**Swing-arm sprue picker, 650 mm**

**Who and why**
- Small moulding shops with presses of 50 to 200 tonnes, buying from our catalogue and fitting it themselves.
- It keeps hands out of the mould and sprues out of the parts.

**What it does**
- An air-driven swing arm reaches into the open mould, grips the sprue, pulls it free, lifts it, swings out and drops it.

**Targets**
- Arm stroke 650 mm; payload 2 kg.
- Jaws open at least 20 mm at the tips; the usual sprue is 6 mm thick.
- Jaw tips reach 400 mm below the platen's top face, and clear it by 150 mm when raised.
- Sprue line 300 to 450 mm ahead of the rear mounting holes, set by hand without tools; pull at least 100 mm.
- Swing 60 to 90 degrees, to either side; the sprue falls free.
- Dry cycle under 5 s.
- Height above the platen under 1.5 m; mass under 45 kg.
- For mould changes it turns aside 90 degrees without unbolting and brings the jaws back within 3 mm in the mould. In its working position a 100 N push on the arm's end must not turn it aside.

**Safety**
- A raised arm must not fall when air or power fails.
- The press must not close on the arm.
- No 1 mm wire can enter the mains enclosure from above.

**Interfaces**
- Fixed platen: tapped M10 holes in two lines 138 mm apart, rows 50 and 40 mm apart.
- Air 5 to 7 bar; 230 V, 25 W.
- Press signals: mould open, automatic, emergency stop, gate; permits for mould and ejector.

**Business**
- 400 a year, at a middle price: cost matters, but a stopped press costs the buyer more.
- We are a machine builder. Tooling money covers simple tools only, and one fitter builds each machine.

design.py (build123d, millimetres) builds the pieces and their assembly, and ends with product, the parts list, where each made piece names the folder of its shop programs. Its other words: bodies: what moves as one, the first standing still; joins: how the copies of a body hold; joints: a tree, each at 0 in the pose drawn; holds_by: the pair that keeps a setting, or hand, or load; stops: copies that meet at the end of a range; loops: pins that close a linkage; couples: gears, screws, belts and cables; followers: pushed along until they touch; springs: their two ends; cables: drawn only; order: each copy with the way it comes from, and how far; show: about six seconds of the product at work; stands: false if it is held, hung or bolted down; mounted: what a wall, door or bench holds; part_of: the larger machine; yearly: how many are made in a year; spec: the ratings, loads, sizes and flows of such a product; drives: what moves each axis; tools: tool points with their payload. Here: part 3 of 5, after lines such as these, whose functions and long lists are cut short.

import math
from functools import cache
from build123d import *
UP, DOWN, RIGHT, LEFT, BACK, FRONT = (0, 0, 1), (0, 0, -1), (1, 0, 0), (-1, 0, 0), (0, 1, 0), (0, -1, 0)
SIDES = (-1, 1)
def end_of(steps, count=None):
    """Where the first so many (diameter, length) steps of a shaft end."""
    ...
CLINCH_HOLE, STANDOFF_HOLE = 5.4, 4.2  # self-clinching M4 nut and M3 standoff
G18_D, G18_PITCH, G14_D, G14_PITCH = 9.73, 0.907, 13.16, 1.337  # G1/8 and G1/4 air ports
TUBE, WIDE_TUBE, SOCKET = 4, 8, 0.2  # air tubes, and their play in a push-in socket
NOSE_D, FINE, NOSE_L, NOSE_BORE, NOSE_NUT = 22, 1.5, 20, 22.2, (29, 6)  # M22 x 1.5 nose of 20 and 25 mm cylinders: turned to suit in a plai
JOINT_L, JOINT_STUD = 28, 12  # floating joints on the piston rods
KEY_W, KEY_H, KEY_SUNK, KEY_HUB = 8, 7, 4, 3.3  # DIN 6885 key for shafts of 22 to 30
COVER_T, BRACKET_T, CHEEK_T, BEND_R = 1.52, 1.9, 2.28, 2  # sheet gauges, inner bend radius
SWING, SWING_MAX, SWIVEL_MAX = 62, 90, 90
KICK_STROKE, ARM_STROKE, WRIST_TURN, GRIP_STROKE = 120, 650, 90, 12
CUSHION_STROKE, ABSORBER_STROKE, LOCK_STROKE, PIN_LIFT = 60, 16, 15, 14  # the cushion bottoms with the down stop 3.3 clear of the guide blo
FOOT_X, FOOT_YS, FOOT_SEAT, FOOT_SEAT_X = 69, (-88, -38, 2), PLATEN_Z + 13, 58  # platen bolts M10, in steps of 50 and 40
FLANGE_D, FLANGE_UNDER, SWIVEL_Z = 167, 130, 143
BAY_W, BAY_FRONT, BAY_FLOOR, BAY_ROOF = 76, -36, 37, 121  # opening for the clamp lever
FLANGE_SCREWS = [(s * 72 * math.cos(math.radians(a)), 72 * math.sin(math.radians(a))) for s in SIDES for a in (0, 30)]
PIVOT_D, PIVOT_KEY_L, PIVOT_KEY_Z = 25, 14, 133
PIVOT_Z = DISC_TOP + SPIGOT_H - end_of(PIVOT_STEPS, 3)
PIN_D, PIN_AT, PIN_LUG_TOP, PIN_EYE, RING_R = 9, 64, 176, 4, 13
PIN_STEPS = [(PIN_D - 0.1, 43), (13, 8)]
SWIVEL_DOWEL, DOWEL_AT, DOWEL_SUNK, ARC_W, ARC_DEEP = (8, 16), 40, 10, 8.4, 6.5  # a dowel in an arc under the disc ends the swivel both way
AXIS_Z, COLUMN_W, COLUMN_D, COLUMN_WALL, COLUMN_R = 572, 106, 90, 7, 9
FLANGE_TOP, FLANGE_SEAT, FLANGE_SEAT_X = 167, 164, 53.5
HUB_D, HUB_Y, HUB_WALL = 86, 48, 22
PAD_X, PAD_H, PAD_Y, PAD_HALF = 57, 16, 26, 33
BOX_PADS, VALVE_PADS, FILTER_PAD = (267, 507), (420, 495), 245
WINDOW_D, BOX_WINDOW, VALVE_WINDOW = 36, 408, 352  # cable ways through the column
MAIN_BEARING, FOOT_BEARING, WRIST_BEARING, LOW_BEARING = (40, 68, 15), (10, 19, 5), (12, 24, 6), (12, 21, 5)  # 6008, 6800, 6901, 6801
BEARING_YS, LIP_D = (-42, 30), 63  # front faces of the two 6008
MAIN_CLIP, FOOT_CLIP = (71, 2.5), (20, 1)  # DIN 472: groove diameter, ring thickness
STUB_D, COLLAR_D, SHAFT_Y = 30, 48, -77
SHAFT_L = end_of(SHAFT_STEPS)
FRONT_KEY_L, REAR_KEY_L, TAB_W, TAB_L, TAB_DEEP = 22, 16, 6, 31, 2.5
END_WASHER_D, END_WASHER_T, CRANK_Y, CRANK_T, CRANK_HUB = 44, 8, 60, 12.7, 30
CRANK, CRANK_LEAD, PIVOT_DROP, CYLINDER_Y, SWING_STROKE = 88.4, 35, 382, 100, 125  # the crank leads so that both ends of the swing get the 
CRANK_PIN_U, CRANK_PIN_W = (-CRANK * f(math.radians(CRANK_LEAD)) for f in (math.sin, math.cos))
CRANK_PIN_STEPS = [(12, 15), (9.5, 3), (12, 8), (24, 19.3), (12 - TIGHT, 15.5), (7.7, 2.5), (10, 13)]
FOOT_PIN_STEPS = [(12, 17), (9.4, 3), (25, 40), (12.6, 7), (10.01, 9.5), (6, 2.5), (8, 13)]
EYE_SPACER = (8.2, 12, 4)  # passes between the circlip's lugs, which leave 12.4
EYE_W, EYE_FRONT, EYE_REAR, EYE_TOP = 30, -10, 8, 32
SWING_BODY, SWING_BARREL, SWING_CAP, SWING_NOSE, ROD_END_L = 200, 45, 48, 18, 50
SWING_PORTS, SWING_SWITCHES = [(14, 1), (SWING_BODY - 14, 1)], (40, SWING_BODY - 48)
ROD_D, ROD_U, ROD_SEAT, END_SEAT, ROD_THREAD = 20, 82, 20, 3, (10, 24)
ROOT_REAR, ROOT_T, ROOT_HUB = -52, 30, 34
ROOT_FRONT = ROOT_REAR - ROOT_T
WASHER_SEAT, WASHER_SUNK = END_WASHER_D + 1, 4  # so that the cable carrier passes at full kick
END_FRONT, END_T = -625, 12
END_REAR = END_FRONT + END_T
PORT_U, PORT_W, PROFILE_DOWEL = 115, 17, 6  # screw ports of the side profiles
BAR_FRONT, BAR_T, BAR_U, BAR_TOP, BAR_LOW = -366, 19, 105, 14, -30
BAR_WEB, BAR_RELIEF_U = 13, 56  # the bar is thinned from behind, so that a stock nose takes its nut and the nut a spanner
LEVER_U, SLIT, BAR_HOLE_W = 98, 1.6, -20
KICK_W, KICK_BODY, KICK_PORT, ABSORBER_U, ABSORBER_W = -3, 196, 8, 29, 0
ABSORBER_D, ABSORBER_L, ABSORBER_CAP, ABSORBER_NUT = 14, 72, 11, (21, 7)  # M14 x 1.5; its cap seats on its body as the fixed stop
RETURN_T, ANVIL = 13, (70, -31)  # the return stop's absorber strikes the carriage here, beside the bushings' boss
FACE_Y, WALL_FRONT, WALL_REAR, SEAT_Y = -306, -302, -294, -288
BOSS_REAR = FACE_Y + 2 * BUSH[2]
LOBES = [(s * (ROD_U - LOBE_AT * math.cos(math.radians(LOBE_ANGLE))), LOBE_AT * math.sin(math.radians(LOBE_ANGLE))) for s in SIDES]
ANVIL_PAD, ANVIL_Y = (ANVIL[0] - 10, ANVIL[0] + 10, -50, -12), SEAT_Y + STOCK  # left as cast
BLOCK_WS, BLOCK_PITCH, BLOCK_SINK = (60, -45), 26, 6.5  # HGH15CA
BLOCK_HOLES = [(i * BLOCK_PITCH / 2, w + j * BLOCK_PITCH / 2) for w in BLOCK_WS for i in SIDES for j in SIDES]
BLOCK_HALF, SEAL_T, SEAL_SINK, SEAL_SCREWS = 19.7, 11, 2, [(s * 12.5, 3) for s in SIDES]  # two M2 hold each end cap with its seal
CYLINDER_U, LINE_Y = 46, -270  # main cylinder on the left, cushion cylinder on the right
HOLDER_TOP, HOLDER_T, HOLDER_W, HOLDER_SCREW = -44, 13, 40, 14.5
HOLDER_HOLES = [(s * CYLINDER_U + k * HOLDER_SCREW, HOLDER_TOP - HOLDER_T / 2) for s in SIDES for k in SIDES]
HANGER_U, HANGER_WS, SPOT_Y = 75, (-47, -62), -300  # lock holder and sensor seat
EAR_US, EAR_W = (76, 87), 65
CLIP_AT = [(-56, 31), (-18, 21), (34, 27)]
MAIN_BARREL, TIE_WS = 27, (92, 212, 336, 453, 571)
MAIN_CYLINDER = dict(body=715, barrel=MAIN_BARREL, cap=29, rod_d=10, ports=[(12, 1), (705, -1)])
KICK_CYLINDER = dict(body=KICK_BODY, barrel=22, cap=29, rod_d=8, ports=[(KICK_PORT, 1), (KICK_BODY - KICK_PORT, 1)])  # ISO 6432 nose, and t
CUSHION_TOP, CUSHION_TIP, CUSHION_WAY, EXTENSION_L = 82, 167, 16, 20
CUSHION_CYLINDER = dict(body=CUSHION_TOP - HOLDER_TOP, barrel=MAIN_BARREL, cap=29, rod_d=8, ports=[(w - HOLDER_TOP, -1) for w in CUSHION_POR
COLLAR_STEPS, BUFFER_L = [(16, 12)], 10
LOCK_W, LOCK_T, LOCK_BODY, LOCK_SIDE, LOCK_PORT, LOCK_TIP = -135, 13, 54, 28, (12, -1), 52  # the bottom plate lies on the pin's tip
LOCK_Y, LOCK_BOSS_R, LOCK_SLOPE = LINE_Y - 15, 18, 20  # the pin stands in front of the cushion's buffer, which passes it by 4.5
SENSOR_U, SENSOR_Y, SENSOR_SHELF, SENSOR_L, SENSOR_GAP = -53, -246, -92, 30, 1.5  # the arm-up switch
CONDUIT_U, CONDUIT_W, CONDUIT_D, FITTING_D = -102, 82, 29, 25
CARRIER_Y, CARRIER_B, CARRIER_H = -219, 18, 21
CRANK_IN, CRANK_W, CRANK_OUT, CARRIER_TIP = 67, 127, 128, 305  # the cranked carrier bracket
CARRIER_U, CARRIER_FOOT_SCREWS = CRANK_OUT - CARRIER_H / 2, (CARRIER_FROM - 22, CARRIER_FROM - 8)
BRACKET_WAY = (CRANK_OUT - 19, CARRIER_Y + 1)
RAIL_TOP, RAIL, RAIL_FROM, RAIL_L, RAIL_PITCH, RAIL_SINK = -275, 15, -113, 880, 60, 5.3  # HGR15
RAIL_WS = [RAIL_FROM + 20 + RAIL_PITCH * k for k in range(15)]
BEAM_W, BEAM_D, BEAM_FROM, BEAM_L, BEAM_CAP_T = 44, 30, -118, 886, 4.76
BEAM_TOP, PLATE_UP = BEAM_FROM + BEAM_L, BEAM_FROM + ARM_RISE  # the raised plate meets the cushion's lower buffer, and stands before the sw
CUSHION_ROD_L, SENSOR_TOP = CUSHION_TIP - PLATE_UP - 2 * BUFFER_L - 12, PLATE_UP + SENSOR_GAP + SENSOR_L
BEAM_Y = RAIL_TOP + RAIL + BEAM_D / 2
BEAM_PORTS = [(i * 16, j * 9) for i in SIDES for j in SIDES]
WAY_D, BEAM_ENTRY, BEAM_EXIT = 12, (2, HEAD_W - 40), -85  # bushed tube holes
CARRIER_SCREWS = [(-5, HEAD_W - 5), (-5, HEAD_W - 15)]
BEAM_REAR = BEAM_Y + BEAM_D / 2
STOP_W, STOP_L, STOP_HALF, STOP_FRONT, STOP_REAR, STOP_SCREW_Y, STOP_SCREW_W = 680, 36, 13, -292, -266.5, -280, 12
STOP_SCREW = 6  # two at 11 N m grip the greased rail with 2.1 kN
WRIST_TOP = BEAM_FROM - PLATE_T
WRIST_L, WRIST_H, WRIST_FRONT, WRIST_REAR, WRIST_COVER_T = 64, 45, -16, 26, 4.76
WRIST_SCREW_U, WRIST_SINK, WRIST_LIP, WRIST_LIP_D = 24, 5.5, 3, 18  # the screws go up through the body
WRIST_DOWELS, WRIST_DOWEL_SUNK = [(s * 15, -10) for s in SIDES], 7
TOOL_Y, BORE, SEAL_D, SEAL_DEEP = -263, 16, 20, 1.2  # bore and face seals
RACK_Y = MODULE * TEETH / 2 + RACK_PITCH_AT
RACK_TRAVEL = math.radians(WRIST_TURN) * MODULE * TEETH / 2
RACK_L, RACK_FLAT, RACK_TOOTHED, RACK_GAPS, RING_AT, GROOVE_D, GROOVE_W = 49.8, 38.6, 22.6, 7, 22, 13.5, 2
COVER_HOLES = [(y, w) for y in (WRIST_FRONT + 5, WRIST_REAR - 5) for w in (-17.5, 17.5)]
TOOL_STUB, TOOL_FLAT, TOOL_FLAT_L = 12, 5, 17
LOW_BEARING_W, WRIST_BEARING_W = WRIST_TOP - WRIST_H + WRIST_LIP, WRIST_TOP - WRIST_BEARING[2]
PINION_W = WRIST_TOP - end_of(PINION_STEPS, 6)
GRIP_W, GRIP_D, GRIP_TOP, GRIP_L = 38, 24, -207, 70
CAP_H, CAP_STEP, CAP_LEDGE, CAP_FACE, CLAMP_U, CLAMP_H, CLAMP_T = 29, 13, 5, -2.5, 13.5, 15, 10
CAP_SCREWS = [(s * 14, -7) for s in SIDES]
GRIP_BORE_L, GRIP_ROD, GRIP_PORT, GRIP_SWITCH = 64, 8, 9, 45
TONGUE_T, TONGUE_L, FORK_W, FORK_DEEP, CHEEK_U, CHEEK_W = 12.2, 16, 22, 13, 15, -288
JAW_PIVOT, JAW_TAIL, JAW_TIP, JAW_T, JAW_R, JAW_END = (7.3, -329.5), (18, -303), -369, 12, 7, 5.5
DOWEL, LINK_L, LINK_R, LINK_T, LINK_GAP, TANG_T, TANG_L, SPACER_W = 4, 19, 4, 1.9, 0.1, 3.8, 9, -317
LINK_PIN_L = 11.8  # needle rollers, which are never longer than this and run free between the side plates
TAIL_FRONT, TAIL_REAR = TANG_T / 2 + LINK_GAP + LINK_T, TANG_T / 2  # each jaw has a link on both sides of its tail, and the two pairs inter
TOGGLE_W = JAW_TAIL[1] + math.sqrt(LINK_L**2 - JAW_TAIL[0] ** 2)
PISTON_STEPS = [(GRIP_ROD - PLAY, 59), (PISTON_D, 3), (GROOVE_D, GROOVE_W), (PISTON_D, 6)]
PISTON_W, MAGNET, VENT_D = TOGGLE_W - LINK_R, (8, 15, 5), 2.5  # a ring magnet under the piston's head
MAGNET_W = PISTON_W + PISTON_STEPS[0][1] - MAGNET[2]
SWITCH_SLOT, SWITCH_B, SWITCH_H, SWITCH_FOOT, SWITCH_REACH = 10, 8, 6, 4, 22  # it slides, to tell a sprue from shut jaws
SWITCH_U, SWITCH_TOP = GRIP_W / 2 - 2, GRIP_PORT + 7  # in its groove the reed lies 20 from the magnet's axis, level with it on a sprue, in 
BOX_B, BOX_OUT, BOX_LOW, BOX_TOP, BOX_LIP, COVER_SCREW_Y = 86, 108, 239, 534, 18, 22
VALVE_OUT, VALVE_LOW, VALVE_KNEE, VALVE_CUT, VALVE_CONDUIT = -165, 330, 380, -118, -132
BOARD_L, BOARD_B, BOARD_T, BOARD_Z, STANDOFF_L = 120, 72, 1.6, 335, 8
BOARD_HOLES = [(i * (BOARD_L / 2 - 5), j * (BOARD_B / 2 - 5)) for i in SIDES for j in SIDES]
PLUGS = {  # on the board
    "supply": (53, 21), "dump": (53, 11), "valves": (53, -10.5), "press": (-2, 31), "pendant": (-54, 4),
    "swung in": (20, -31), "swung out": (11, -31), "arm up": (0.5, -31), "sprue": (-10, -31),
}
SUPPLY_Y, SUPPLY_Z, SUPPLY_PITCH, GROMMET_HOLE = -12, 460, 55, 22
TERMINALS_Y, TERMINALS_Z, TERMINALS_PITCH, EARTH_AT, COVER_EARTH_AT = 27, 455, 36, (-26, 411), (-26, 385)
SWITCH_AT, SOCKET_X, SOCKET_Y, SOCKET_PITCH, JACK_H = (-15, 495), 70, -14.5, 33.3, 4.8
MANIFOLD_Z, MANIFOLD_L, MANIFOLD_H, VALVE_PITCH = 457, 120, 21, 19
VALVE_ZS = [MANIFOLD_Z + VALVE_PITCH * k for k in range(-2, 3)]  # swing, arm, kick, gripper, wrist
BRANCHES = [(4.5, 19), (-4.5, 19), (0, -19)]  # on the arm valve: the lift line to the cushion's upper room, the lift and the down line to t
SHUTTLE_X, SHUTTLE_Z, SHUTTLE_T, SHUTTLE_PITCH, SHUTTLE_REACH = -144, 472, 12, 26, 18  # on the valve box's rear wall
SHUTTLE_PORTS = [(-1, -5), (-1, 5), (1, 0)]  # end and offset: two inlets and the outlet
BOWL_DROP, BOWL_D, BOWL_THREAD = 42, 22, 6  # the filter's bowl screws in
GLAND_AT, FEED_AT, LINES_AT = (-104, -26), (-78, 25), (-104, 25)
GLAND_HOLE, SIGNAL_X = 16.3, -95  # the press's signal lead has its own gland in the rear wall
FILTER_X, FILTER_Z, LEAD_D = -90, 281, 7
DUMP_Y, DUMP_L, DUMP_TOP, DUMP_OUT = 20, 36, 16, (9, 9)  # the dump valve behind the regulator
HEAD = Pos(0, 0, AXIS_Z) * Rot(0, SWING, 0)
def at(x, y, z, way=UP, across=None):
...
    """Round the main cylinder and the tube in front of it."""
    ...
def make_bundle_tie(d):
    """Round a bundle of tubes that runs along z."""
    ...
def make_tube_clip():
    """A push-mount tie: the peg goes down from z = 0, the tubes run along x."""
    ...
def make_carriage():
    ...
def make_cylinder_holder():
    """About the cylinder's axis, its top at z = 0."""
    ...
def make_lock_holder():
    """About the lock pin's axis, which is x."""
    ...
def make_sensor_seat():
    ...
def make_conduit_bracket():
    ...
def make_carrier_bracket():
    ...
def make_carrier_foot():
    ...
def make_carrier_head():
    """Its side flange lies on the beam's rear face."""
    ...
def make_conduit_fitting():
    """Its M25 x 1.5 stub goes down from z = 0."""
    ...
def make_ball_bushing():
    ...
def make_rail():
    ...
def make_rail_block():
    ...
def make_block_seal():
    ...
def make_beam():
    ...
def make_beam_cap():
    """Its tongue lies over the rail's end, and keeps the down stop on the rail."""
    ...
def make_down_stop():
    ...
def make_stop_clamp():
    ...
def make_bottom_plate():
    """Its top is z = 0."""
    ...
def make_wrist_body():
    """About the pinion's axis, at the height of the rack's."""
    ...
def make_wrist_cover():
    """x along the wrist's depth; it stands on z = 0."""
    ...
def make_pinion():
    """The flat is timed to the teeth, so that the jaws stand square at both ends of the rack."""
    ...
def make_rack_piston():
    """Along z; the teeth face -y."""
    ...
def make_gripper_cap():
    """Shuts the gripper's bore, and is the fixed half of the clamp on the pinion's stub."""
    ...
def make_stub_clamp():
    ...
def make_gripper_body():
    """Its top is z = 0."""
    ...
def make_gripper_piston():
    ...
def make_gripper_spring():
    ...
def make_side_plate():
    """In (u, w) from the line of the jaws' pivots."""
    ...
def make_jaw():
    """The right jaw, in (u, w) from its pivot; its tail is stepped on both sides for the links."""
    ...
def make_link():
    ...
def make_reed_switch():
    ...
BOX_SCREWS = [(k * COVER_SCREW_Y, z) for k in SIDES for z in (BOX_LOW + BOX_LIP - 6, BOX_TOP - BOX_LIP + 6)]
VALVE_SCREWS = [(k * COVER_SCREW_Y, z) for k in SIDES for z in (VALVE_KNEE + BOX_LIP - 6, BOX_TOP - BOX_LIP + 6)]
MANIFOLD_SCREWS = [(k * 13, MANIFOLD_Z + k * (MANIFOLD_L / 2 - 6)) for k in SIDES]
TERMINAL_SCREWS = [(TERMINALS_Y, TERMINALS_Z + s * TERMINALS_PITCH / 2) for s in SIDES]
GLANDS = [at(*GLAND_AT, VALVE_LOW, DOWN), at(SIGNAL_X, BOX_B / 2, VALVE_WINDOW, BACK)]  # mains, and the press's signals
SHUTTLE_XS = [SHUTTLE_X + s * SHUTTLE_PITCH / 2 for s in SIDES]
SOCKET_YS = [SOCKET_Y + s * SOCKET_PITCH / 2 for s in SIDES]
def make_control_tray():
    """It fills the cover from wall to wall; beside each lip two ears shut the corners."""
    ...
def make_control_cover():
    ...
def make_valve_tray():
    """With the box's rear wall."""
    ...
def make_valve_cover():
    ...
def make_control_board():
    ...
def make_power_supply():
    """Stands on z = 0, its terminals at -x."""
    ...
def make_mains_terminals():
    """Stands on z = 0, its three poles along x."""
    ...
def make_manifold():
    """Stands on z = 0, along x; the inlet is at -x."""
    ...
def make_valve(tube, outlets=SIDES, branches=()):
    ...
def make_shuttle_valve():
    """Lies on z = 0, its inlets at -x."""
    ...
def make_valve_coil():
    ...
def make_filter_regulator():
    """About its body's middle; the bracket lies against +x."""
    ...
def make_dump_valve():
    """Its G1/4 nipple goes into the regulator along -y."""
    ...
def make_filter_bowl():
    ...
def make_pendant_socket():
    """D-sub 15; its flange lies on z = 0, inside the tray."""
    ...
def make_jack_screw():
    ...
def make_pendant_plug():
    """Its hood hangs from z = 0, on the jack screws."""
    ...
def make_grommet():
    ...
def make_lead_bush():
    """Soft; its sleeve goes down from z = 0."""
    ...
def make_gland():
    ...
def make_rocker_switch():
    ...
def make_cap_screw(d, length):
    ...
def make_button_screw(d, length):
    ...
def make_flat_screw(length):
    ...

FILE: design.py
def make_nut(d, across, height):
    with BuildPart() as part:
        extrude(hexagon(Plane.XY, across), height)
        revolve(half_section([(d / 2, 0), (across / 2, 0), (0.6 * across, 0.06 * across), (0.6 * across, height - 0.06 * across), (across / 2, height), (d / 2, height)]), Axis.Z, mode=Mode.INTERSECT)
    return part.part


def make_lock_nut(d, across, height, overall):
    with BuildPart() as part:
        add(make_nut(d, across, height))
        rod(at(0, 0, height), across - 1, overall - height)
        holes([at(0, 0, overall)], d, overall)
    return part.part


def make_ring(bore, outer, thick):
    with BuildPart() as part:
        revolve(shaft_section([(outer, thick)], bore, lead=0), Axis.Z)
    return part.part


def make_circlip(bore, outer, thick):
    with BuildPart() as part:
        add(make_ring(bore, outer, thick))
        block(0, outer, -0.1 * outer, 0.1 * outer, 0, thick, Mode.SUBTRACT)
    return part.part


def make_bearing_ring(size, inner):
    bore, outer, width = size
    split = bore + 0.32 * (outer - bore)
    with BuildPart() as part:
        add(make_ring(bore, split, width) if inner else make_ring(split + 0.1, outer, width))
        if not inner:
            holes([at(0, 0, 0, DOWN), at(0, 0, width)], outer - 0.28 * (outer - bore), 0.3)
    return part.part


def make_dowel(d, length):
    with BuildPart() as part:
        revolve(shaft_section([(d, length)], lead=0.4), Axis.Z)
    return part.part


def make_key(length, square_end=False):
    with BuildPart() as part:
        extrude(key_outline(Plane.XY, length, square_end=square_end), KEY_H)
    return part.part


def make_o_ring(bore, cord):
    with BuildPart() as part:
        Torus((bore + cord) / 2, cord / 2)
    return part.part


def make_clinch_nut():
    with BuildPart() as part:
        rod(at(0, 0, 0), 7.9, 2)
        rod(at(0, 0, 0, DOWN), CLINCH_HOLE, 0.9)
        holes([at(0, 0, 2)], 4, 3)
    return part.part


# ======== Where things stand

def world(u, y, w):
    return list((HEAD * Pos(u, y, w)).position)


def heading(way):
    return list((Rot(0, SWING, 0) * Pos(*way)).position)


CYLINDER_PIVOT, CRANK_AT = (0, CYLINDER_Y, AXIS_Z - PIVOT_DROP), world(CRANK_PIN_U, CYLINDER_Y, CRANK_PIN_W)
SWING_WAY = Vector(CRANK_AT) - Vector(CYLINDER_PIVOT)
SWING_LENGTH, SWING_WAY = SWING_WAY.length, tuple(SWING_WAY.normalized())
BARREL = Pos(*CYLINDER_PIVOT) * Rot(0, math.degrees(math.asin(SWING_WAY[0])), 0)
SWING_CYLINDER = BARREL * Pos(0, 0, EYE_TOP)
MAIN, CUSHION = (HEAD * Pos(s * CYLINDER_U, LINE_Y, HOLDER_TOP) for s in SIDES)
KICK = HEAD * at(0, BAR_FRONT, KICK_W, FRONT)
ABSORBERS = [HEAD * at(ABSORBER_U, FACE_Y - ABSORBER_CAP, ABSORBER_W, FRONT), HEAD * at(ANVIL[0], ANVIL_Y + KICK_STROKE + ABSORBER_CAP, ANVIL[1], BACK)]  # forward, return
LOCK = HEAD * at(HANGER_U + LOCK_T / 2, LOCK_Y, LOCK_W, RIGHT, DOWN)
BLOCK_ENDS = [HEAD * at(0, RAIL_TOP, w + s * BLOCK_HALF, (0, 0, s), (s, 0, 0)) for w in BLOCK_WS for s in SIDES]
TOOL = HEAD * Pos(0, TOOL_Y, 0)
WRIST_W = WRIST_TOP - WRIST_H / 2
RACK = TOOL * at(RACK_TRAVEL / 2, RACK_Y, WRIST_W, RIGHT, DOWN)
RETURN_Y = ROOT_FRONT - RETURN_T
LEVERS = [HEAD * at(u, y, BAR_TOP) * Rot(0, 0, turn) for u, y, turn in ((-LEVER_U, BAR_FRONT + BAR_T / 2, -58), (LEVER_U, BAR_FRONT + BAR_T / 2, -95), (LEVER_U, RETURN_Y + RETURN_T / 2, -10))]
BUFFER_ENDS = [(CUSHION_TIP - BUFFER_L, UP, DOWN), (PLATE_UP + BUFFER_L, DOWN, UP)]
TRAY_IN, MANIFOLD = PAD_X + COVER_T, at(-PAD_X - COVER_T, 0, MANIFOLD_Z, LEFT, UP)
VALVES = [MANIFOLD * Pos(z - MANIFOLD_Z, 0, MANIFOLD_H) for z in VALVE_ZS]
COILS = [valve * Pos(0, s * 28.5, 0) for valve in VALVES for s in SIDES]
DUMP, SHUTTLE = at(FILTER_X, DUMP_Y, FILTER_Z), at(SHUTTLE_X, BOX_B / 2 - COVER_T, SHUTTLE_Z, FRONT, UP)
BOARD_X = PAD_X + STANDOFF_L


def port(cylinder, cap, spot, tube):
    z, side = spot
    return cylinder * at(0, side * cap / 2, z, (0, side, 0), tube)


EXTENSIONS = [port(CUSHION, CUSHION_CYLINDER["cap"], spot, tube) for spot, tube in zip(CUSHION_CYLINDER["ports"], (DOWN, LEFT))]
LIFT_TAP = port(MAIN, MAIN_CYLINDER["cap"], MAIN_CYLINDER["ports"][0], LEFT)
FLOW_CONTROLS = [
    *[port(SWING_CYLINDER, SWING_CAP, spot, LEFT) for spot in SWING_PORTS],
    *[port(KICK, KICK_CYLINDER["cap"], spot, tube) for spot, tube in zip(KICK_CYLINDER["ports"], (LEFT, DOWN))],
    *[extension * Pos(0, 0, EXTENSION_L) for extension in EXTENSIONS],
    port(LOCK, LOCK_SIDE, LOCK_PORT, LEFT),
    LIFT_TAP * at(0, 0, EXTENSION_L, UP, BACK),
    port(MAIN, MAIN_CYLINDER["cap"], MAIN_CYLINDER["ports"][1], DOWN),
]
ELBOWS = [
    *[TOOL * at(s * (WRIST_L / 2 + WRIST_COVER_T), RACK_Y, WRIST_W, (s, 0, 0), DOWN) for s in SIDES],
    TOOL * at(GRIP_W / 2, 0, GRIP_TOP - GRIP_PORT, RIGHT, DOWN),
]
CONDUIT_TIE, BUNDLE_TIE = (CONDUIT_U, LINE_Y, CONDUIT_W - 15), ((86, -314, 42), (1, 0.1, 0.3))
HALVES = [TOOL, TOOL * Rot(0, 0, 180)]  # the gripper's right and left half


def placed(piece, places, frame=Location()):
    return [frame * place * piece for place in places]


if __name__ == "__main__":
    assembly = Compound(children=[
        Location() * make_pedestal(),  # Pedestal-1
        *placed(make_cap_screw(10, 30), [at(s * FOOT_X, FOOT_YS[-1], FOOT_SEAT) for s in SIDES]),  # Platen bolt
        at(0, 0, PIVOT_Z) * make_pivot_bolt(),  # Pivot bolt-1
        at(0, DOWEL_AT, SWIVEL_Z - DOWEL_SUNK) * make_dowel(*SWIVEL_DOWEL),  # Swivel dowel-1
        at(PIVOT_D / 2 - KEY_SUNK, 0, PIVOT_KEY_Z, RIGHT, UP) * make_key(PIVOT_KEY_L),  # Pivot key-1

        at(0, 0, BAY_ROOF - 3) * make_ring(21, 37, 3),  # Clamp washer-1
        at(0, 0, BAY_ROOF - 27) * make_ratchet_lever(),  # Ratchet lever-1
        at(0, 0, SWIVEL_Z) * make_swivel_disc(),  # Swivel disc-1
        Location() * make_column(),  # Column-1
        *placed(make_cap_screw(10, 20), [at(x, y, FLANGE_SEAT) for x, y in FLANGE_SCREWS]),  # Flange screw
        at(0, -PIN_AT, PIN_LUG_TOP - PIN_STEPS[0][1]) * Rot(0, 0, 40) * make_locating_pin(),  # Locating pin-1
        at(0, -PIN_AT, PIN_LUG_TOP + PIN_EYE + RING_R - 1.15) * Rot(0, 0, 40) * make_pull_ring(),  # Pull ring-1
        *placed(make_bearing_ring(MAIN_BEARING, False), [at(0, y, 0, BACK) for y in BEARING_YS], HEAD),  # Swing bearing outer
        *placed(make_bearing_ring(MAIN_BEARING, True), [at(0, y, 0, BACK) for y in BEARING_YS], HEAD),  # Swing bearing inner
        HEAD * at(0, BEARING_YS[0], 0, FRONT) * make_circlip(62, *MAIN_CLIP),  # Swing circlip-1
        HEAD * at(0, SHAFT_Y, 0, BACK, DOWN) * make_swing_shaft(),  # Swing shaft-1
        HEAD * at(0, BEARING_YS[0] + MAIN_BEARING[2], 0, BACK) * make_bearing_spacer(),  # Bearing spacer-1
        HEAD * at(0, BEARING_YS[1] + MAIN_BEARING[2], 0, BACK, DOWN) * make_tab_washer(),  # Tab washer-1
        HEAD * at(0, BEARING_YS[1] + MAIN_BEARING[2] + 1.25, 0, BACK) * make_shaft_nut(),  # Shaft nut-1
        HEAD * at(0, SHAFT_Y + FRONT_KEY_L / 2, KEY_SUNK - STUB_D / 2, DOWN, FRONT) * make_key(FRONT_KEY_L, True),  # Root key-1
        HEAD * at(0, SHAFT_Y + SHAFT_L - REAR_KEY_L / 2, KEY_SUNK - STUB_D / 2, DOWN, BACK) * make_key(REAR_KEY_L, True),  # Crank key-1
        HEAD * at(0, CRANK_Y, 0) * make_angle_bracket(),  # Angle bracket-1
        *placed(make_end_washer(), [at(0, ROOT_FRONT + WASHER_SUNK, 0, FRONT), at(0, CRANK_Y + CRANK_T, 0, BACK)], HEAD),  # End washer
        *placed(make_flat_screw(25), [at(0, ROOT_FRONT + WASHER_SUNK - END_WASHER_T, 0, FRONT), at(0, CRANK_Y + CRANK_T + END_WASHER_T, 0, BACK)], HEAD),  # Shaft screw
        HEAD * at(CRANK_PIN_U, CRANK_Y + CRANK_T - end_of(CRANK_PIN_STEPS, 3), CRANK_PIN_W, BACK) * make_crank_pin(),  # Crank pin-1
        HEAD * at(CRANK_PIN_U, CRANK_Y, CRANK_PIN_W, FRONT) * make_ring(13, 24, 2.5),  # Slot washer-1
        HEAD * at(CRANK_PIN_U, CRANK_Y - 2.5, CRANK_PIN_W, FRONT) * make_nut(12, 18, 10.8),  # Slot nut-1
        at(*CRANK_AT, BACK) * make_rod_end_ball(),  # Rod end ball-1
        HEAD * at(CRANK_PIN_U, CYLINDER_Y + 8, CRANK_PIN_W, BACK) * make_ring(10.5, 20, 2),  # Crank washer-1
        HEAD * at(CRANK_PIN_U, CYLINDER_Y + 10, CRANK_PIN_W, BACK) * make_lock_nut(10, 16, 8.4, 11.4),  # Crank nut-1
        at(0, HUB_Y - end_of(FOOT_PIN_STEPS, 2), AXIS_Z - PIVOT_DROP, BACK) * make_cylinder_pin(),  # Cylinder pin-1
        *placed(make_bearing_ring(FOOT_BEARING, False), [at(0, y, 0, BACK) for y in (-FOOT_BEARING[2], 0)], BARREL),  # Eye bearing outer
        *placed(make_bearing_ring(FOOT_BEARING, True), [at(0, y, 0, BACK) for y in (-FOOT_BEARING[2], 0)], BARREL),  # Eye bearing inner
        BARREL * at(0, FOOT_BEARING[2], 0, BACK) * make_circlip(17, *FOOT_CLIP),  # Eye circlip-1
        BARREL * at(0, FOOT_BEARING[2], 0, BACK) * make_ring(*EYE_SPACER),  # Eye spacer-1
        BARREL * at(0, FOOT_BEARING[2] + EYE_SPACER[2], 0, BACK) * make_lock_nut(8, 13, 6.8, 9.2),  # Eye nut-1
        BARREL * make_cylinder_eye(),  # Cylinder eye-1
        SWING_CYLINDER * make_swing_cylinder(),  # Swing cylinder-1
        BARREL * at(0, 0, SWING_LENGTH - ROD_END_L - 6) * make_swing_rod(),  # Swing rod-1
        BARREL * at(0, 0, SWING_LENGTH - ROD_END_L - 6) * make_nut(12, 18, 6),  # Swing rod nut-1
        BARREL * at(0, 0, SWING_LENGTH) * make_rod_end(),  # Rod end-1
        *placed(make_band_switch(), [at(0, 0, z, UP, LEFT) for z in SWING_SWITCHES], SWING_CYLINDER),  # Swing switch
        *placed(make_ring(SWING_BARREL, SWING_BARREL + 1, 8), [at(0, 0, z) for z in SWING_SWITCHES], SWING_CYLINDER),  # Switch band
        *placed(make_flow_control(), FLOW_CONTROLS),  # Flow control
        *placed(make_flow_elbow(TUBE), FLOW_CONTROLS[:-2]),  # Flow elbow
        *placed(make_flow_elbow(WIDE_TUBE), FLOW_CONTROLS[-2:]),  # Arm flow elbow
        HEAD * at(0, ROOT_REAR, 0) * make_root_bracket(),  # Root bracket-1
        HEAD * at(0, ROOT_REAR - ROOT_T / 2, ROOT_HUB - 1.5) * make_eyebolt(),  # Eyebolt-1
        *placed(make_kick_rod(), [at(s * ROD_U, END_REAR - END_SEAT, 0, BACK) for s in SIDES], HEAD),  # Kick rod
        *placed(make_flat_screw(30), [at(s * ROD_U, y, 0, way) for y, way in ((ROOT_REAR, BACK), (END_FRONT, FRONT)) for s in SIDES], HEAD),  # Rod screw
        *placed(make_side_profile(), [at(0, ROOT_FRONT, 0, FRONT, (s, 0, 0)) for s in SIDES], HEAD),  # Side profile
        *placed(make_cap_screw(6, 35), [at(s * PORT_U, ROOT_REAR - 7, k * PORT_W, BACK) for s in SIDES for k in SIDES], HEAD),  # Profile screw
        *placed(make_dowel(PROFILE_DOWEL, 16), [at(s * PORT_U, END_REAR - 8, k * PORT_W, BACK) for s in SIDES for k in SIDES], HEAD),  # Profile dowel
        HEAD * at(0, END_REAR, 0) * make_end_plate(),  # End plate-1
        HEAD * at(0, RETURN_Y, 0) * make_return_stop(),  # Return stop-1
        HEAD * at(0, BAR_FRONT, 0) * make_cross_bar(),  # Cross bar-1
        *placed(make_lever_stud(), LEVERS),  # Lever stud
        *placed(make_clamp_lever(), [lever * Pos(0, 0, 12) for lever in LEVERS]),  # Clamp lever
        KICK * make_round_cylinder(**KICK_CYLINDER),  # Kick cylinder-1
        HEAD * at(0, FACE_Y - JOINT_L + JOINT_STUD, KICK_W, FRONT) * make_piston_rod(8, 200),  # Kick piston rod-1
        HEAD * at(0, FACE_Y - JOINT_L, KICK_W, FRONT) * make_nut(8, 13, 4),  # Kick rod nut-1
        HEAD * at(0, FACE_Y, KICK_W, FRONT) * make_floating_joint(8, 20, 13),  # Floating joint-1
        *placed(make_absorber(), ABSORBERS),  # Absorber
        *placed(make_absorber_plunger(), [absorber * Pos(0, 0, -ABSORBER_CAP - out) for absorber, out in zip(ABSORBERS, (0, ABSORBER_STROKE))]),  # Absorber plunger
        *placed(make_nut(ABSORBER_D, *ABSORBER_NUT), [at(ABSORBER_U, BAR_FRONT, ABSORBER_W, FRONT), at(ANVIL[0], RETURN_Y, ANVIL[1], FRONT)], HEAD),  # Absorber nut
        HEAD * make_carriage(),  # Carriage-1
        *placed(make_ball_bushing(), [at(s * ROD_U, y, 0, way) for y, way in ((FACE_Y, BACK), (BOSS_REAR, FRONT)) for s in SIDES], HEAD),  # Ball bushing
        *placed(make_ring(4.3, 12, 1), [at(u, y, w, way) for y, way in ((FACE_Y, FRONT), (BOSS_REAR, BACK)) for u, w in LOBES], HEAD),  # Bushing washer
        *placed(make_button_screw(4, 8), [at(u, y, w, way) for y, way in ((FACE_Y - 1, FRONT), (BOSS_REAR + 1, BACK)) for u, w in LOBES], HEAD),  # Bushing screw
        *placed(make_rail_block(), [at(0, RAIL_TOP, w) for w in BLOCK_WS], HEAD),  # Rail block
        *placed(make_block_seal(), BLOCK_ENDS),  # Block seal
        *placed(make_cap_screw(2, 12), [end * at(u, y, SEAL_T - SEAL_SINK) for end in BLOCK_ENDS for u, y in SEAL_SCREWS]),  # Seal screw
        *placed(make_cap_screw(4, 16), [at(u, FACE_Y + BLOCK_SINK, w, FRONT) for u, w in BLOCK_HOLES], HEAD),  # Block screw
        *placed(make_cylinder_holder(), [MAIN, CUSHION]),  # Cylinder holder
        HEAD * at(HANGER_U, LOCK_Y, LOCK_W) * make_lock_holder(),  # Lock holder-1
        *placed(make_cap_screw(5, 25), [at(u, SPOT_Y, w, FRONT) for u, w in HOLDER_HOLES + [(HANGER_U, w) for w in HANGER_WS]], HEAD),  # Holder screw
        MAIN * make_round_cylinder(**MAIN_CYLINDER),  # Main cylinder-1
        HEAD * at(-CYLINDER_U, LINE_Y, BEAM_FROM + JOINT_L - JOINT_STUD) * make_piston_rod(10, ARM_STROKE + 92),  # Main piston rod-1
        HEAD * at(-CYLINDER_U, LINE_Y, BEAM_FROM + JOINT_L) * make_nut(10, 16, 5),  # Main rod nut-1
        HEAD * at(-CYLINDER_U, LINE_Y, BEAM_FROM) * make_floating_joint(10, 24, 16),  # Arm floating joint-1
        *placed(make_cable_tie(), [at(-CYLINDER_U, LINE_Y, w) for w in TIE_WS], HEAD),  # Cable tie
        CUSHION * make_round_cylinder(**CUSHION_CYLINDER),  # Cushion cylinder-1
        HEAD * at(CYLINDER_U, LINE_Y, PLATE_UP + BUFFER_L + 6) * make_piston_rod(8, CUSHION_ROD_L),  # Cushion rod-1
        *placed(make_buffer_collar(), [at(CYLINDER_U, LINE_Y, w, inward) for w, _, inward in BUFFER_ENDS], HEAD),  # Buffer collar
        *placed(make_buffer(), [at(CYLINDER_U, LINE_Y, w, outward) for w, outward, _ in BUFFER_ENDS], HEAD),  # Buffer
        *placed(make_port_extension(), EXTENSIONS),  # Port extension
        LIFT_TAP * make_lift_tap(),  # Lift tap-1
        LIFT_TAP * make_tap_banjo(),  # Tap banjo-1
        LOCK * make_lock_cylinder(),  # Lock cylinder-1
        *placed(make_nut(NOSE_D, *NOSE_NUT), [cylinder * at(0, 0, -t, DOWN) for cylinder, t in ((MAIN, HOLDER_T), (CUSHION, HOLDER_T), (LOCK, LOCK_T), (KICK, BAR_WEB))]),  # Nose nut
        LOCK * at(0, 0, LOCK_BODY + 4.5, DOWN) * make_lock_pin(),  # Lock pin-1
        LOCK * at(0, 0, LOCK_BODY) * make_lock_knob(),  # Lock knob-1
        HEAD * make_sensor_seat(),  # Sensor seat-1
        HEAD * at(SENSOR_U, SENSOR_Y, PLATE_UP + SENSOR_GAP) * make_piston_rod(8, SENSOR_L),  # Proximity switch-1
        *placed(make_nut(8, 13, 4), [at(SENSOR_U, SENSOR_Y, SENSOR_SHELF), at(SENSOR_U, SENSOR_Y, SENSOR_SHELF - BRACKET_T, DOWN)], HEAD),  # Sensor nut
        HEAD * make_conduit_bracket(),  # Conduit bracket-1
        HEAD * make_carrier_bracket(),  # Carrier bracket-1
        *placed(make_button_screw(5, 10), [at(s * u, FACE_Y - BRACKET_T, EAR_W, FRONT) for s in SIDES for u in EAR_US] + [at(-HANGER_U, SEAT_Y + BRACKET_T, w, BACK) for w in HANGER_WS], HEAD),  # Bracket screw
        *placed(make_conduit_fitting(), [HEAD * at(CONDUIT_U, LINE_Y, CONDUIT_W), at(VALVE_CONDUIT, 0, BOX_TOP)]),  # Conduit fitting
        *placed(make_nut(FITTING_D, 32, 6), [HEAD * at(CONDUIT_U, LINE_Y, CONDUIT_W - BRACKET_T, DOWN), at(VALVE_CONDUIT, 0, BOX_TOP - COVER_T, DOWN)]),  # Fitting nut
        *placed(make_tube_clip(), [at(u, WALL_FRONT, w, FRONT) for u, w in CLIP_AT], HEAD),  # Tube clip
        HEAD * at(*CONDUIT_TIE) * make_bundle_tie(21.5),  # Conduit tie-1
        HEAD * at(*BUNDLE_TIE[0], BUNDLE_TIE[1], (-0.3, 0, 1)) * make_bundle_tie(10.5),  # Bundle tie-1
        HEAD * make_carrier_foot(),  # Carrier foot-1
        HEAD * make_carrier_head(),  # Carrier head-1
        *placed(make_clinch_nut(), [at(CRANK_OUT + BRACKET_T, CARRIER_Y, w, RIGHT) for w in CARRIER_FOOT_SCREWS], HEAD),  # Carrier nut
        *placed(make_button_screw(4, 8), [at(CRANK_OUT - 3, CARRIER_Y, w, LEFT) for w in CARRIER_FOOT_SCREWS], HEAD),  # Carrier foot screw
        *placed(make_button_screw(4, 10), [at(u, BEAM_REAR + 3, w, BACK) for u, w in CARRIER_SCREWS], HEAD),  # Carrier head screw
        *placed(make_lead_bush(), [at(*BRACKET_WAY, CRANK_W + BRACKET_T / 2), at(BEAM_ENTRY[0], BEAM_REAR, BEAM_ENTRY[1], BACK), at(BEAM_W / 2, BEAM_Y, BEAM_EXIT, RIGHT)], HEAD),  # Lead bush
        HEAD * at(0, BEAM_Y, BEAM_FROM) * make_beam(),  # Beam-1
        HEAD * at(0, RAIL_TOP, RAIL_FROM) * make_rail(),  # Rail-1
        *placed(make_cap_screw(4, 16), [at(0, RAIL_TOP + RAIL_SINK, w, FRONT) for w in RAIL_WS], HEAD),  # Rail screw
        HEAD * at(0, BEAM_Y, BEAM_TOP) * make_beam_cap(),  # Beam cap-1
        *placed(make_button_screw(5, 16), [at(u, BEAM_Y + y, BEAM_TOP + BEAM_CAP_T) for u, y in BEAM_PORTS[::2]], HEAD),  # Cap screw
        HEAD * at(0, 0, STOP_W) * make_down_stop(),  # Down stop-1
        HEAD * at(0, 0, STOP_W) * make_stop_clamp(),  # Stop clamp-1
        *placed(make_cap_screw(STOP_SCREW, 25), [at(STOP_HALF, STOP_SCREW_Y, STOP_W + s * STOP_SCREW_W, RIGHT) for s in SIDES], HEAD),  # Stop screw
        HEAD * at(0, 0, BEAM_FROM) * make_bottom_plate(),  # Bottom plate-1
        *placed(make_cap_screw(5, 20), [at(u, BEAM_Y + y, WRIST_TOP + 6, DOWN) for u, y in BEAM_PORTS], HEAD),  # Plate screw
        TOOL * at(0, 0, WRIST_W) * make_wrist_body(),  # Wrist body-1
        *placed(make_cap_screw(5, 50), [at(s * WRIST_SCREW_U, 0, WRIST_TOP - WRIST_H + WRIST_SINK, DOWN) for s in SIDES], TOOL),  # Wrist screw
        *placed(make_dowel(DOWEL, 12), [at(u, y, WRIST_TOP - WRIST_DOWEL_SUNK) for u, y in WRIST_DOWELS], TOOL),  # Wrist dowel
        *placed(make_wrist_cover(), [at(s * WRIST_L / 2, 0, WRIST_W, (s, 0, 0)) for s in SIDES], TOOL),  # Wrist cover
        *placed(make_button_screw(4, 12), [at(s * (WRIST_L / 2 + WRIST_COVER_T), y, WRIST_W + w, (s, 0, 0)) for s in SIDES for y, w in COVER_HOLES], TOOL),  # Wrist cover screw
        *placed(make_o_ring(17, 1.5), [at(s * (WRIST_L - SEAL_DEEP) / 2, RACK_Y, WRIST_W, RIGHT) for s in SIDES] + [at(0, 0, GRIP_TOP - SEAL_DEEP / 2)], TOOL),  # Face seal
        RACK * at(0, 0, -RACK_L / 2) * make_rack_piston(),  # Rack piston-1
        *placed(make_o_ring(13, 1.5), [RACK * at(0, 0, s * RING_AT) for s in SIDES] + [TOOL * at(0, 0, PISTON_W + end_of(PISTON_STEPS, 2) + GROOVE_W / 2)]),  # Piston seal
        TOOL * at(0, 0, PINION_W) * make_pinion(),  # Pinion-1
        TOOL * at(0, 0, WRIST_BEARING_W) * make_bearing_ring(WRIST_BEARING, False),  # Wrist bearing outer-1
        TOOL * at(0, 0, WRIST_BEARING_W) * make_bearing_ring(WRIST_BEARING, True),  # Wrist bearing inner-1
        TOOL * at(0, 0, LOW_BEARING_W) * make_bearing_ring(LOW_BEARING, False),  # Low wrist bearing outer-1
        TOOL * at(0, 0, LOW_BEARING_W) * make_bearing_ring(LOW_BEARING, True),  # Low wrist bearing inner-1
        TOOL * at(0, 0, WRIST_TOP) * make_circlip(11.5, 15.5, 1),  # Pinion circlip-1
        *placed(make_push_in_elbow(needle=True), ELBOWS[:2]),  # Wrist flow control
        ELBOWS[2] * make_push_in_elbow(),  # Push-in elbow-1
        TOOL * at(0, 0, GRIP_TOP) * make_gripper_cap(),  # Gripper cap-1
        TOOL * at(0, -TOOL_FLAT, GRIP_TOP + CAP_H - CLAMP_H / 2, FRONT) * make_stub_clamp(),  # Stub clamp-1
        *placed(make_cap_screw(4, 25), [at(s * CLAMP_U, -TOOL_FLAT - CLAMP_T, GRIP_TOP + CAP_H - CLAMP_H / 2, FRONT) for s in SIDES], TOOL),  # Stub screw
        *placed(make_cap_screw(4, 12), [at(u, y, GRIP_TOP + CAP_LEDGE) for u, y in CAP_SCREWS], TOOL),  # Gripper screw
        TOOL * at(0, 0, GRIP_TOP) * make_gripper_body(),  # Gripper body-1
        TOOL * at(0, 0, PISTON_W) * make_gripper_piston(),  # Gripper piston-1
        TOOL * at(0, 0, MAGNET_W) * make_ring(*MAGNET),  # Piston magnet-1
        TOOL * at(0, 0, GRIP_TOP - GRIP_BORE_L) * make_gripper_spring(),  # Gripper spring-1
        *placed(make_side_plate(), [half * at(0, -TONGUE_T / 2, JAW_PIVOT[1], FRONT) for half in HALVES]),  # Side plate
        *placed(make_button_screw(3, 25), [at(s * CHEEK_U, -TONGUE_T / 2 - CHEEK_T, CHEEK_W, FRONT) for s in SIDES], TOOL),  # Side plate screw
        *placed(make_lock_nut(3, 5.5, 2.4, 4), [at(s * CHEEK_U, TONGUE_T / 2 + CHEEK_T, CHEEK_W, BACK) for s in SIDES], TOOL),  # Side plate nut
        *placed(make_dowel(DOWEL, 18), [at(u, 9, w, FRONT) for u, w in (JAW_PIVOT, (-JAW_PIVOT[0], JAW_PIVOT[1]), (0, SPACER_W))], TOOL),  # Jaw pin
        *placed(make_jaw(), [half * at(JAW_PIVOT[0], 0, JAW_PIVOT[1], FRONT) for half in HALVES]),  # Jaw
        *placed(make_link(), [half * at(0, y, TOGGLE_W, FRONT, (JAW_TAIL[0], 0, JAW_TAIL[1] - TOGGLE_W)) for half in HALVES for y in (-TAIL_FRONT - LINK_GAP, TAIL_REAR + LINK_GAP + LINK_T)]),  # Link
        *placed(make_dowel(DOWEL, LINK_PIN_L), [half * at(JAW_TAIL[0], LINK_PIN_L / 2, JAW_TAIL[1], FRONT) for half in HALVES] + [TOOL * at(0, LINK_PIN_L / 2, TOGGLE_W, FRONT)]),  # Link pin
        TOOL * at(SWITCH_U, 0, GRIP_TOP - GRIP_SWITCH, RIGHT, UP) * make_reed_switch(),  # Grip switch-1
        TOOL * at(SWITCH_U + SWITCH_FOOT, 0, GRIP_TOP - GRIP_SWITCH, RIGHT) * make_cap_screw(3, 8),  # Switch screw-1
        Location() * make_control_tray(),  # Control tray-1
        Location() * make_control_cover(),  # Control cover-1
        Location() * make_valve_tray(),  # Valve tray-1
        Location() * make_valve_cover(),  # Valve cover-1
        *placed(make_button_screw(5, 10), [at(s * TRAY_IN, k * PAD_Y, z, (s, 0, 0)) for s, zs in ((1, BOX_PADS), (-1, VALVE_PADS)) for z in zs for k in SIDES]),  # Tray screw
        *placed(make_clinch_nut(), [at(BOX_OUT - 2 * COVER_T, y, z, LEFT) for y, z in BOX_SCREWS] + [at(PAD_X, y, z, LEFT) for y, z in (EARTH_AT, *TERMINAL_SCREWS)]),  # Control tray nut
        *placed(make_clinch_nut(), [at(VALVE_OUT + 2 * COVER_T, y, z, RIGHT) for y, z in VALVE_SCREWS] + [at(-PAD_X, y, z, RIGHT) for y, z in MANIFOLD_SCREWS]),  # Valve tray nut
        *placed(make_clinch_nut(), [at(x, BOX_B / 2, SHUTTLE_Z, BACK) for x in SHUTTLE_XS]),  # Shuttle nut
        *placed(make_button_screw(4, 8), [at(BOX_OUT, y, z, RIGHT) for y, z in BOX_SCREWS] + [at(VALVE_OUT, y, z, LEFT) for y, z in VALVE_SCREWS]),  # Cover screw
        *placed(make_grommet(), [at(PAD_X - 1.5, 0, BOX_WINDOW, RIGHT), at(1.5 - PAD_X, 0, VALVE_WINDOW, LEFT), at(*FEED_AT, VALVE_LOW - 1.5), at(*LINES_AT, VALVE_LOW - 1.5)]),  # Grommet

        *placed(make_ring(3, STANDOFF_HOLE, STANDOFF_L), [at(PAD_X, y, BOARD_Z + z, RIGHT) for z, y in BOARD_HOLES]),  # Standoff
        at(BOARD_X, 0, BOARD_Z, RIGHT, UP) * make_control_board(),  # Control board-1
        *placed(make_button_screw(3, 6), [at(BOARD_X + BOARD_T, y, BOARD_Z + z, RIGHT) for z, y in BOARD_HOLES]),  # Board screw
        at(TRAY_IN, SUPPLY_Y, SUPPLY_Z, RIGHT, UP) * make_power_supply(),  # Power supply-1
        *placed(make_button_screw(3, 6), [at(PAD_X, SUPPLY_Y, SUPPLY_Z + s * SUPPLY_PITCH / 2, LEFT) for s in SIDES]),  # Supply screw
        at(TRAY_IN, TERMINALS_Y, TERMINALS_Z, RIGHT, UP) * make_mains_terminals(),  # Mains terminal block-1
        *placed(make_button_screw(4, 8), [at(TRAY_IN + 3, y, z, RIGHT) for y, z in TERMINAL_SCREWS]),  # Terminal screw
        *placed(make_ring(4.3, 8, 1), [at(TRAY_IN, *EARTH_AT, RIGHT), at(BOX_OUT - COVER_T, *COVER_EARTH_AT, LEFT)]),  # Earth lug
        at(BOX_OUT, *COVER_EARTH_AT, LEFT) * make_dowel(4, 10),  # Earth stud-1
        at(BOX_OUT - COVER_T - 1, *COVER_EARTH_AT, LEFT) * make_lock_nut(4, 7, 3.2, 5),  # Earth nut-1
        at(TRAY_IN + 1, *EARTH_AT, RIGHT) * make_button_screw(4, 6),  # Earth screw-1
        at(SOCKET_X, SOCKET_Y, BOX_LOW + COVER_T) * make_pendant_socket(),  # Pendant socket-1
        *placed(make_jack_screw(), [at(SOCKET_X, y, BOX_LOW, DOWN) for y in SOCKET_YS]),  # Socket screw
        at(SOCKET_X, SOCKET_Y, BOX_LOW - JACK_H) * make_pendant_plug(),  # Pendant plug-1
        at(BOX_OUT, *SWITCH_AT, RIGHT, UP) * make_rocker_switch(),  # Mains switch-1
        MANIFOLD * make_manifold(),  # Manifold-1
        *placed(make_valve(TUBE), VALVES[::2]),  # Valve
        VALVES[1] * make_valve(WIDE_TUBE, branches=BRANCHES),  # Arm valve-1
        VALVES[3] * make_valve(TUBE, [1]),  # Grip valve-1
        *placed(make_valve_coil(), COILS),  # Valve coil
        *placed(make_cap_screw(4, 25), [at(-TRAY_IN - MANIFOLD_H, y, z, LEFT) for y, z in MANIFOLD_SCREWS]),  # Manifold screw
        SHUTTLE * make_shuttle_valve(),  # Shuttle valve-1
        *placed(make_button_screw(4, 16), [at(0, s * SHUTTLE_PITCH / 2, SHUTTLE_T) for s in SIDES], SHUTTLE),  # Shuttle screw
        *placed(make_gland(), GLANDS),  # Gland
        *placed(make_nut(16, 20, 5), [gland * at(0, 0, -COVER_T, DOWN) for gland in GLANDS]),  # Gland nut
        at(FILTER_X, 0, FILTER_Z) * make_filter_regulator(),  # Filter regulator-1
        at(FILTER_X, 0, FILTER_Z - BOWL_DROP) * make_filter_bowl(),  # Filter bowl-1
        DUMP * make_dump_valve(),  # Dump valve-1
        *placed(make_button_screw(5, 10), [at(-PAD_X - 2.5, s * PAD_Y, FILTER_PAD, LEFT) for s in SIDES]),  # Filter screw
    ])


# ======== The product

WHITE, BLACK, RUBBER, ALU, STEEL, ZINC, DARK = "#ecedee paint", "#151515 plastic", "black rubber", "aluminium", "steel", "zinc steel", "blackened steel"
GREY, PROFILE, CLEAR_TUBE, SENSOR_LEAD = "#c9cbc8 paint", "#aab1b8 aluminium", "#d9dce3 plastic", "#8a8a8a plastic"
LIVE, NEUTRAL, EARTH = "#6b3d1e plastic", "#2a5fb0 plastic", "#7a9a2a plastic"
AL6061, AL6063, A356, C45, S235, DC01 = "aluminium 6061-T6", "aluminium 6063-T6", "aluminium A356", "steel C45", "mild steel S235", "steel DC01"
VALVE_SET = "valve terminal, wired inside to one socket: five 5/3 closed-centre valves with direct manual overrides, ten coils 24 V 1.5 W"
COUNT = {
    "Platen bolt": 2, "Flange screw": 4, "Swing bearing outer": 2, "Swing bearing inner": 2, "End washer": 2, "Shaft screw": 2,
    "Eye bearing outer": 2, "Eye bearing inner": 2, "Swing switch": 2, "Switch band": 2, "Flow control": 9, "Flow elbow": 7, "Arm flow elbow": 2, "Port extension": 2, "Kick rod": 2, "Rod screw": 4,
    "Side profile": 2, "Profile screw": 4, "Profile dowel": 4, "Ball bushing": 4, "Bushing washer": 4, "Bushing screw": 4, "Rail block": 2,
    "Block seal": 4, "Seal screw": 8, "Block screw": 8, "Cylinder holder": 2, "Holder screw": 6, "Cable tie": 5, "Buffer collar": 2, "Buffer": 2, "Sensor nut": 2,
    "Bracket screw": 6, "Tube clip": 3, "Carrier nut": 2, "Carrier foot screw": 2, "Carrier head screw": 2, "Rail screw": 15, "Cap screw": 2, "Stop screw": 2, "Plate screw": 4, "Wrist screw": 2,
    "Wrist cover": 2, "Wrist cover screw": 8, "Stub screw": 2, "Gripper screw": 2, "Side plate": 2, "Side plate screw": 2, "Side plate nut": 2,
    "Jaw pin": 3, "Jaw": 2, "Link": 4, "Link pin": 3, "Tray screw": 8, "Control tray nut": 7, "Earth lug": 2, "Terminal screw": 2, "Valve tray nut": 6, "Cover screw": 8, "Grommet": 4,
    "Standoff": 4, "Board screw": 4, "Supply screw": 2, "Socket screw": 2, "Valve": 3, "Valve coil": 10, "Manifold screw": 2, "Filter screw": 2,
    "Wrist dowel": 2, "Wrist flow control": 2, "Gland": 2, "Gland nut": 2, "Absorber": 2, "Absorber plunger": 2, "Absorber nut": 2, "Shuttle nut": 2, "Shuttle screw": 2,
}


def copies(*names):
    """"Jaw" gives all its copies, ("Jaw", 2) only those numbered."""
    groups = [(name, *range(1, COUNT.get(name, 1) + 1)) if isinstance(name, str) else name for name in names]
    return [f"{name}-{k}" for name, *numbers in groups for k in numbers]


def made(name, material, finish, **more):
    return {name: {"folder": name.lower().replace(" ", "_"), "material": material, "finish": finish, **more}}


def bought(what, finish=DARK, material=None, grams=None, **more):
    return {"bought": what, "finish": finish, **({"material": material} if material else {}), **({"grams": grams} if grams else {}), **more}


def thread(male, d, pitch, start, end):
    point = lambda p: list(p) if isinstance(p, tuple) else [0, 0, p]
    return {"male": male, "d": d, "pitch": pitch, "from": point(start), "to": point(end)}


def port_threads(cap, ports):
    return [thread(False, G18_D, G18_PITCH, (0, side * cap / 2, z), (0, side * (cap / 2 - 6.5), z)) for z, side in ports]


def cylinder_threads(cap, ports, **_):
    return [thread(True, NOSE_D, FINE, 0, -NOSE_L), *port_threads(cap, ports)]


def joint_threads(d, pitch):
    return [thread(True, d, pitch, 0, -JOINT_STUD), thread(False, d, pitch, JOINT_L, JOINT_L / 2)]


def joined(kind, piece, *others):
    return [[other, copies(piece)[0], kind] for other in copies(*others)]


def paired(kind, first, second):
    return [[a, b, kind] for a, b in zip(copies(first), copies(second))]


def put(way, travel, *names, **more):
    named = [name for name in names if isinstance(name, str) and name.startswith("@")]
    return {"put": named or copies(*names), **({"from": list(way), "travel": travel} if way else {}), **more}


def first(*names):
    return put(None, 0, *names)


def group(name, *steps):
    return {"group": name, "steps": list(steps)}


def way_of(place, way=UP):
    return tuple((place * Pos(*way)).position - place.position)


def flow_control(k):
    small = COUNT["Flow elbow"]
    return put(way_of(FLOW_CONTROLS[k - 1]), 12, ("Flow control", k), ("Flow elbow", k) if k <= small else ("Arm flow elbow", k - small))


def hinge(name, on, moves, point, axis, **more):
    return {"name": name, "type": "hinge", "on": on, "moves": moves, "at": list(point), "axis": list(axis), **more}


def slide(name, on, moves, point, axis, travel, **more):
    return {"name": name, "type": "slide", "on": on, "moves": moves, "at": list(point), "axis": list(axis), "range": list(travel), **more}


def in_head(body, *stations):
    return [[body, world(*point), heading(way)] for point, way in stations]


def fixed(body, *stations):
    return [[body, list(point), list(way)] for point, way in stations]


def mouth(body, place, point, way):
    """A line's end in a fitting."""
    return [[body, list((place * Pos(*point)).position), list(way_of(place, way))]]


def into_flow_control(body, k):
    return mouth(body, FLOW_CONTROLS[k - 1], (30, 0, 12), LEFT) + mouth(body, FLOW_CONTROLS[k - 1], (13, 0, 12), LEFT)


def into_elbow(body, k):
    return mouth(body, ELBOWS[k - 1], (19, 0, 9), LEFT) + mouth(body, ELBOWS[k - 1], (7, 0, 9), LEFT)


def onto_board(plug, z_off=0):
    z, y = PLUGS[plug]
    return fixed("column", *[((x, -y, BOARD_Z + z + z_off), LEFT) for x in (BOARD_X + 12, BOARD_X + BOARD_T)])


def beside(stations, a, b):
    """One line of a bundle: a and b off its middle, without twist."""
    side, before, line = Vector(BACK), Vector(stations[0][2]), []
    for body, point, way in stations:
        along = Vector(way).normalized()
        side, before = side - (before + along) * (side.dot(along) / (1 + before.dot(along))), along
        line.append([body, list(Vector(point) + side * a + along.cross(side) * b), way])
    return line


def backward(stations):
    return [[body, point, [-v for v in way]] for body, point, way in reversed(stations)]


def cable(d, finish, *runs):
    return {"d": d, "finish": finish, "through": [station for run in runs for station in run]}


def in_column(lead):
    return beside(COLUMN_RUN, *COLUMN_SPOTS[lead])


def in_conduit(k):
    return beside(CONDUIT_RUN, *CONDUIT_SPOTS[k])


def in_arm(a, b):
    return beside(ARM_RUN, 2.1 * a, 2.1 * b)[1:]


def from_valve(k, side):
    return mouth("column", VALVES[k], (0, side * 8, 22), UP) + mouth("column", VALVES[k], (0, side * 8, 32), UP)


def from_branch(k):
    return [station for z in (32, 41) for station in mouth("column", VALVES[1], (*BRANCHES[k], z), UP)]


def from_shuttle(k):
    end, y = SHUTTLE_PORTS[k]
    return [station for x in (-9, 1) for station in mouth("column", SHUTTLE, (end * (SHUTTLE_REACH + x), y, SHUTTLE_T / 2), (end, 0, 0))]


def swing_way(y_off, x_off):
    """Down through the valve box's floor, toward the swing cylinder."""
    x, y = LINES_AT[0] + x_off, LINES_AT[1] + y_off
    return fixed("column", ((x, y, VALVE_LOW + 6), DOWN), ((x, y, VALVE_LOW - 4), DOWN), ((x, 44, 310 + y_off), BACK), ((x, 66, 310 + y_off), BACK))


def from_plug(plug, over):
    """From the board, by a point over it, through the column into the valve box."""
    return backward(in_column(plug) + fixed("column", (over, DOWN)) + onto_board(plug))


def kick_loop(k):
    """A slack loop between carriage and cross bar: 215 of tube, where the full kick takes 165."""
    y = FACE_Y - 5 * k - 5
    return in_head("carriage", ((-108, -296, 47), FRONT), ((-82, y, 42), RIGHT), ((-60, y, 20), DOWN), ((-60, y, -56), DOWN)) + in_head(
        "cross bar", ((-28, y - 15, -56), UP), ((-28, y - 15, 10), UP), ((-44, y - 34, 21 + 2 * k), (0, -1, -0.1)))


def from_pole(k):
    """Out of the mains terminal block: 1 live, 0 neutral, -1 earth."""
    return fixed("column", ((TRAY_IN + 28, TERMINALS_Y - 6, TERMINALS_Z + 9 * k), RIGHT))


def onto_supply(y):
    return fixed("column", ((TRAY_IN + 24, SUPPLY_Y + y, SUPPLY_Z - 34), LEFT), ((TRAY_IN + 14, SUPPLY_Y + y, SUPPLY_Z - 34), LEFT))


def from_earth(y, z):
    return fixed("column", ((TRAY_IN + 1, EARTH_AT[0] + y, EARTH_AT[1] + z), (1, y / 10, z / 10)))


U_UP, U_DOWN, U_RIGHT, U_LEFT = (heading(way) for way in (UP, DOWN, RIGHT, LEFT))
CLIP_Y, TUBE_Y = WALL_FRONT - 7, LINE_Y - (MAIN_BARREL + WIDE_TUBE) / 2 - 0.1
COLUMN_SPOTS = {
    "mains": (-2.5, 4.5), "press": (2.5, -4.5), "valves": (-5.3, -2.5), "dump": (4, 4.5), "swung in": (7, 2.3), "swung out": (6.8, -0.8), "arm up": (3, 1.2), "sprue": (-2.3, -7.3),
}
CONDUIT_SPOTS = [*[(s * a, b) for a, b in ((4.05, -4.9), (8.2, 0.3), (6.3, 4.6), (4.1, 1.15), (2.05, 4.6)) for s in SIDES], (0, 0)]  # the two wide tubes first
MAINS_LEAD = fixed("base", ((-97, 68, 25), (-0.15, -0.25, 1))) + fixed(
    "column", ((-113, 28, 157), (0, -0.4, 1)), ((-103, -29, 252), (0, -0.1, 1)), ((*GLAND_AT, VALVE_LOW - 28), UP), ((*GLAND_AT, VALVE_LOW + 4), UP))
SIGNAL_LEAD = fixed("base", ((-56, 84, 25), UP)) + fixed(  # it hangs behind the column, clear of the swing cylinder at every setting
    "column", ((-60, 86, 200), (-0.1, 0, 1)), ((SIGNAL_X, 92, 325), UP), *[((SIGNAL_X, BOX_B / 2 + y, VALVE_WINDOW), FRONT) for y in (26, -9)])
COLUMN_RUN = fixed("column", ((-TRAY_IN - 5, 0, VALVE_WINDOW), RIGHT), ((-40, 0, VALVE_WINDOW), RIGHT), ((40, 0, BOX_WINDOW), RIGHT), ((TRAY_IN + 5, 0, BOX_WINDOW), RIGHT))
CONDUIT = [  # its arch stands far enough back to be slack for the foremost kick setting, swung right out
    *fixed("column", ((VALVE_CONDUIT, 0, BOX_TOP + 14), UP), ((VALVE_CONDUIT, 0, BOX_TOP + 45), UP), ((-174, 8, 729), UP), ((-132, -9, 833), (0.65, -0.35, 0.7))),
    *fixed("carriage", ((17, -168, 888), (0.6, -0.8, -0.1)), ((79, -242, 853), (0.55, -0.55, -0.6))),
    *in_head("carriage", ((CONDUIT_U, LINE_Y, CONDUIT_W + 46), DOWN), ((CONDUIT_U, LINE_Y, CONDUIT_W + 14), DOWN)),
]
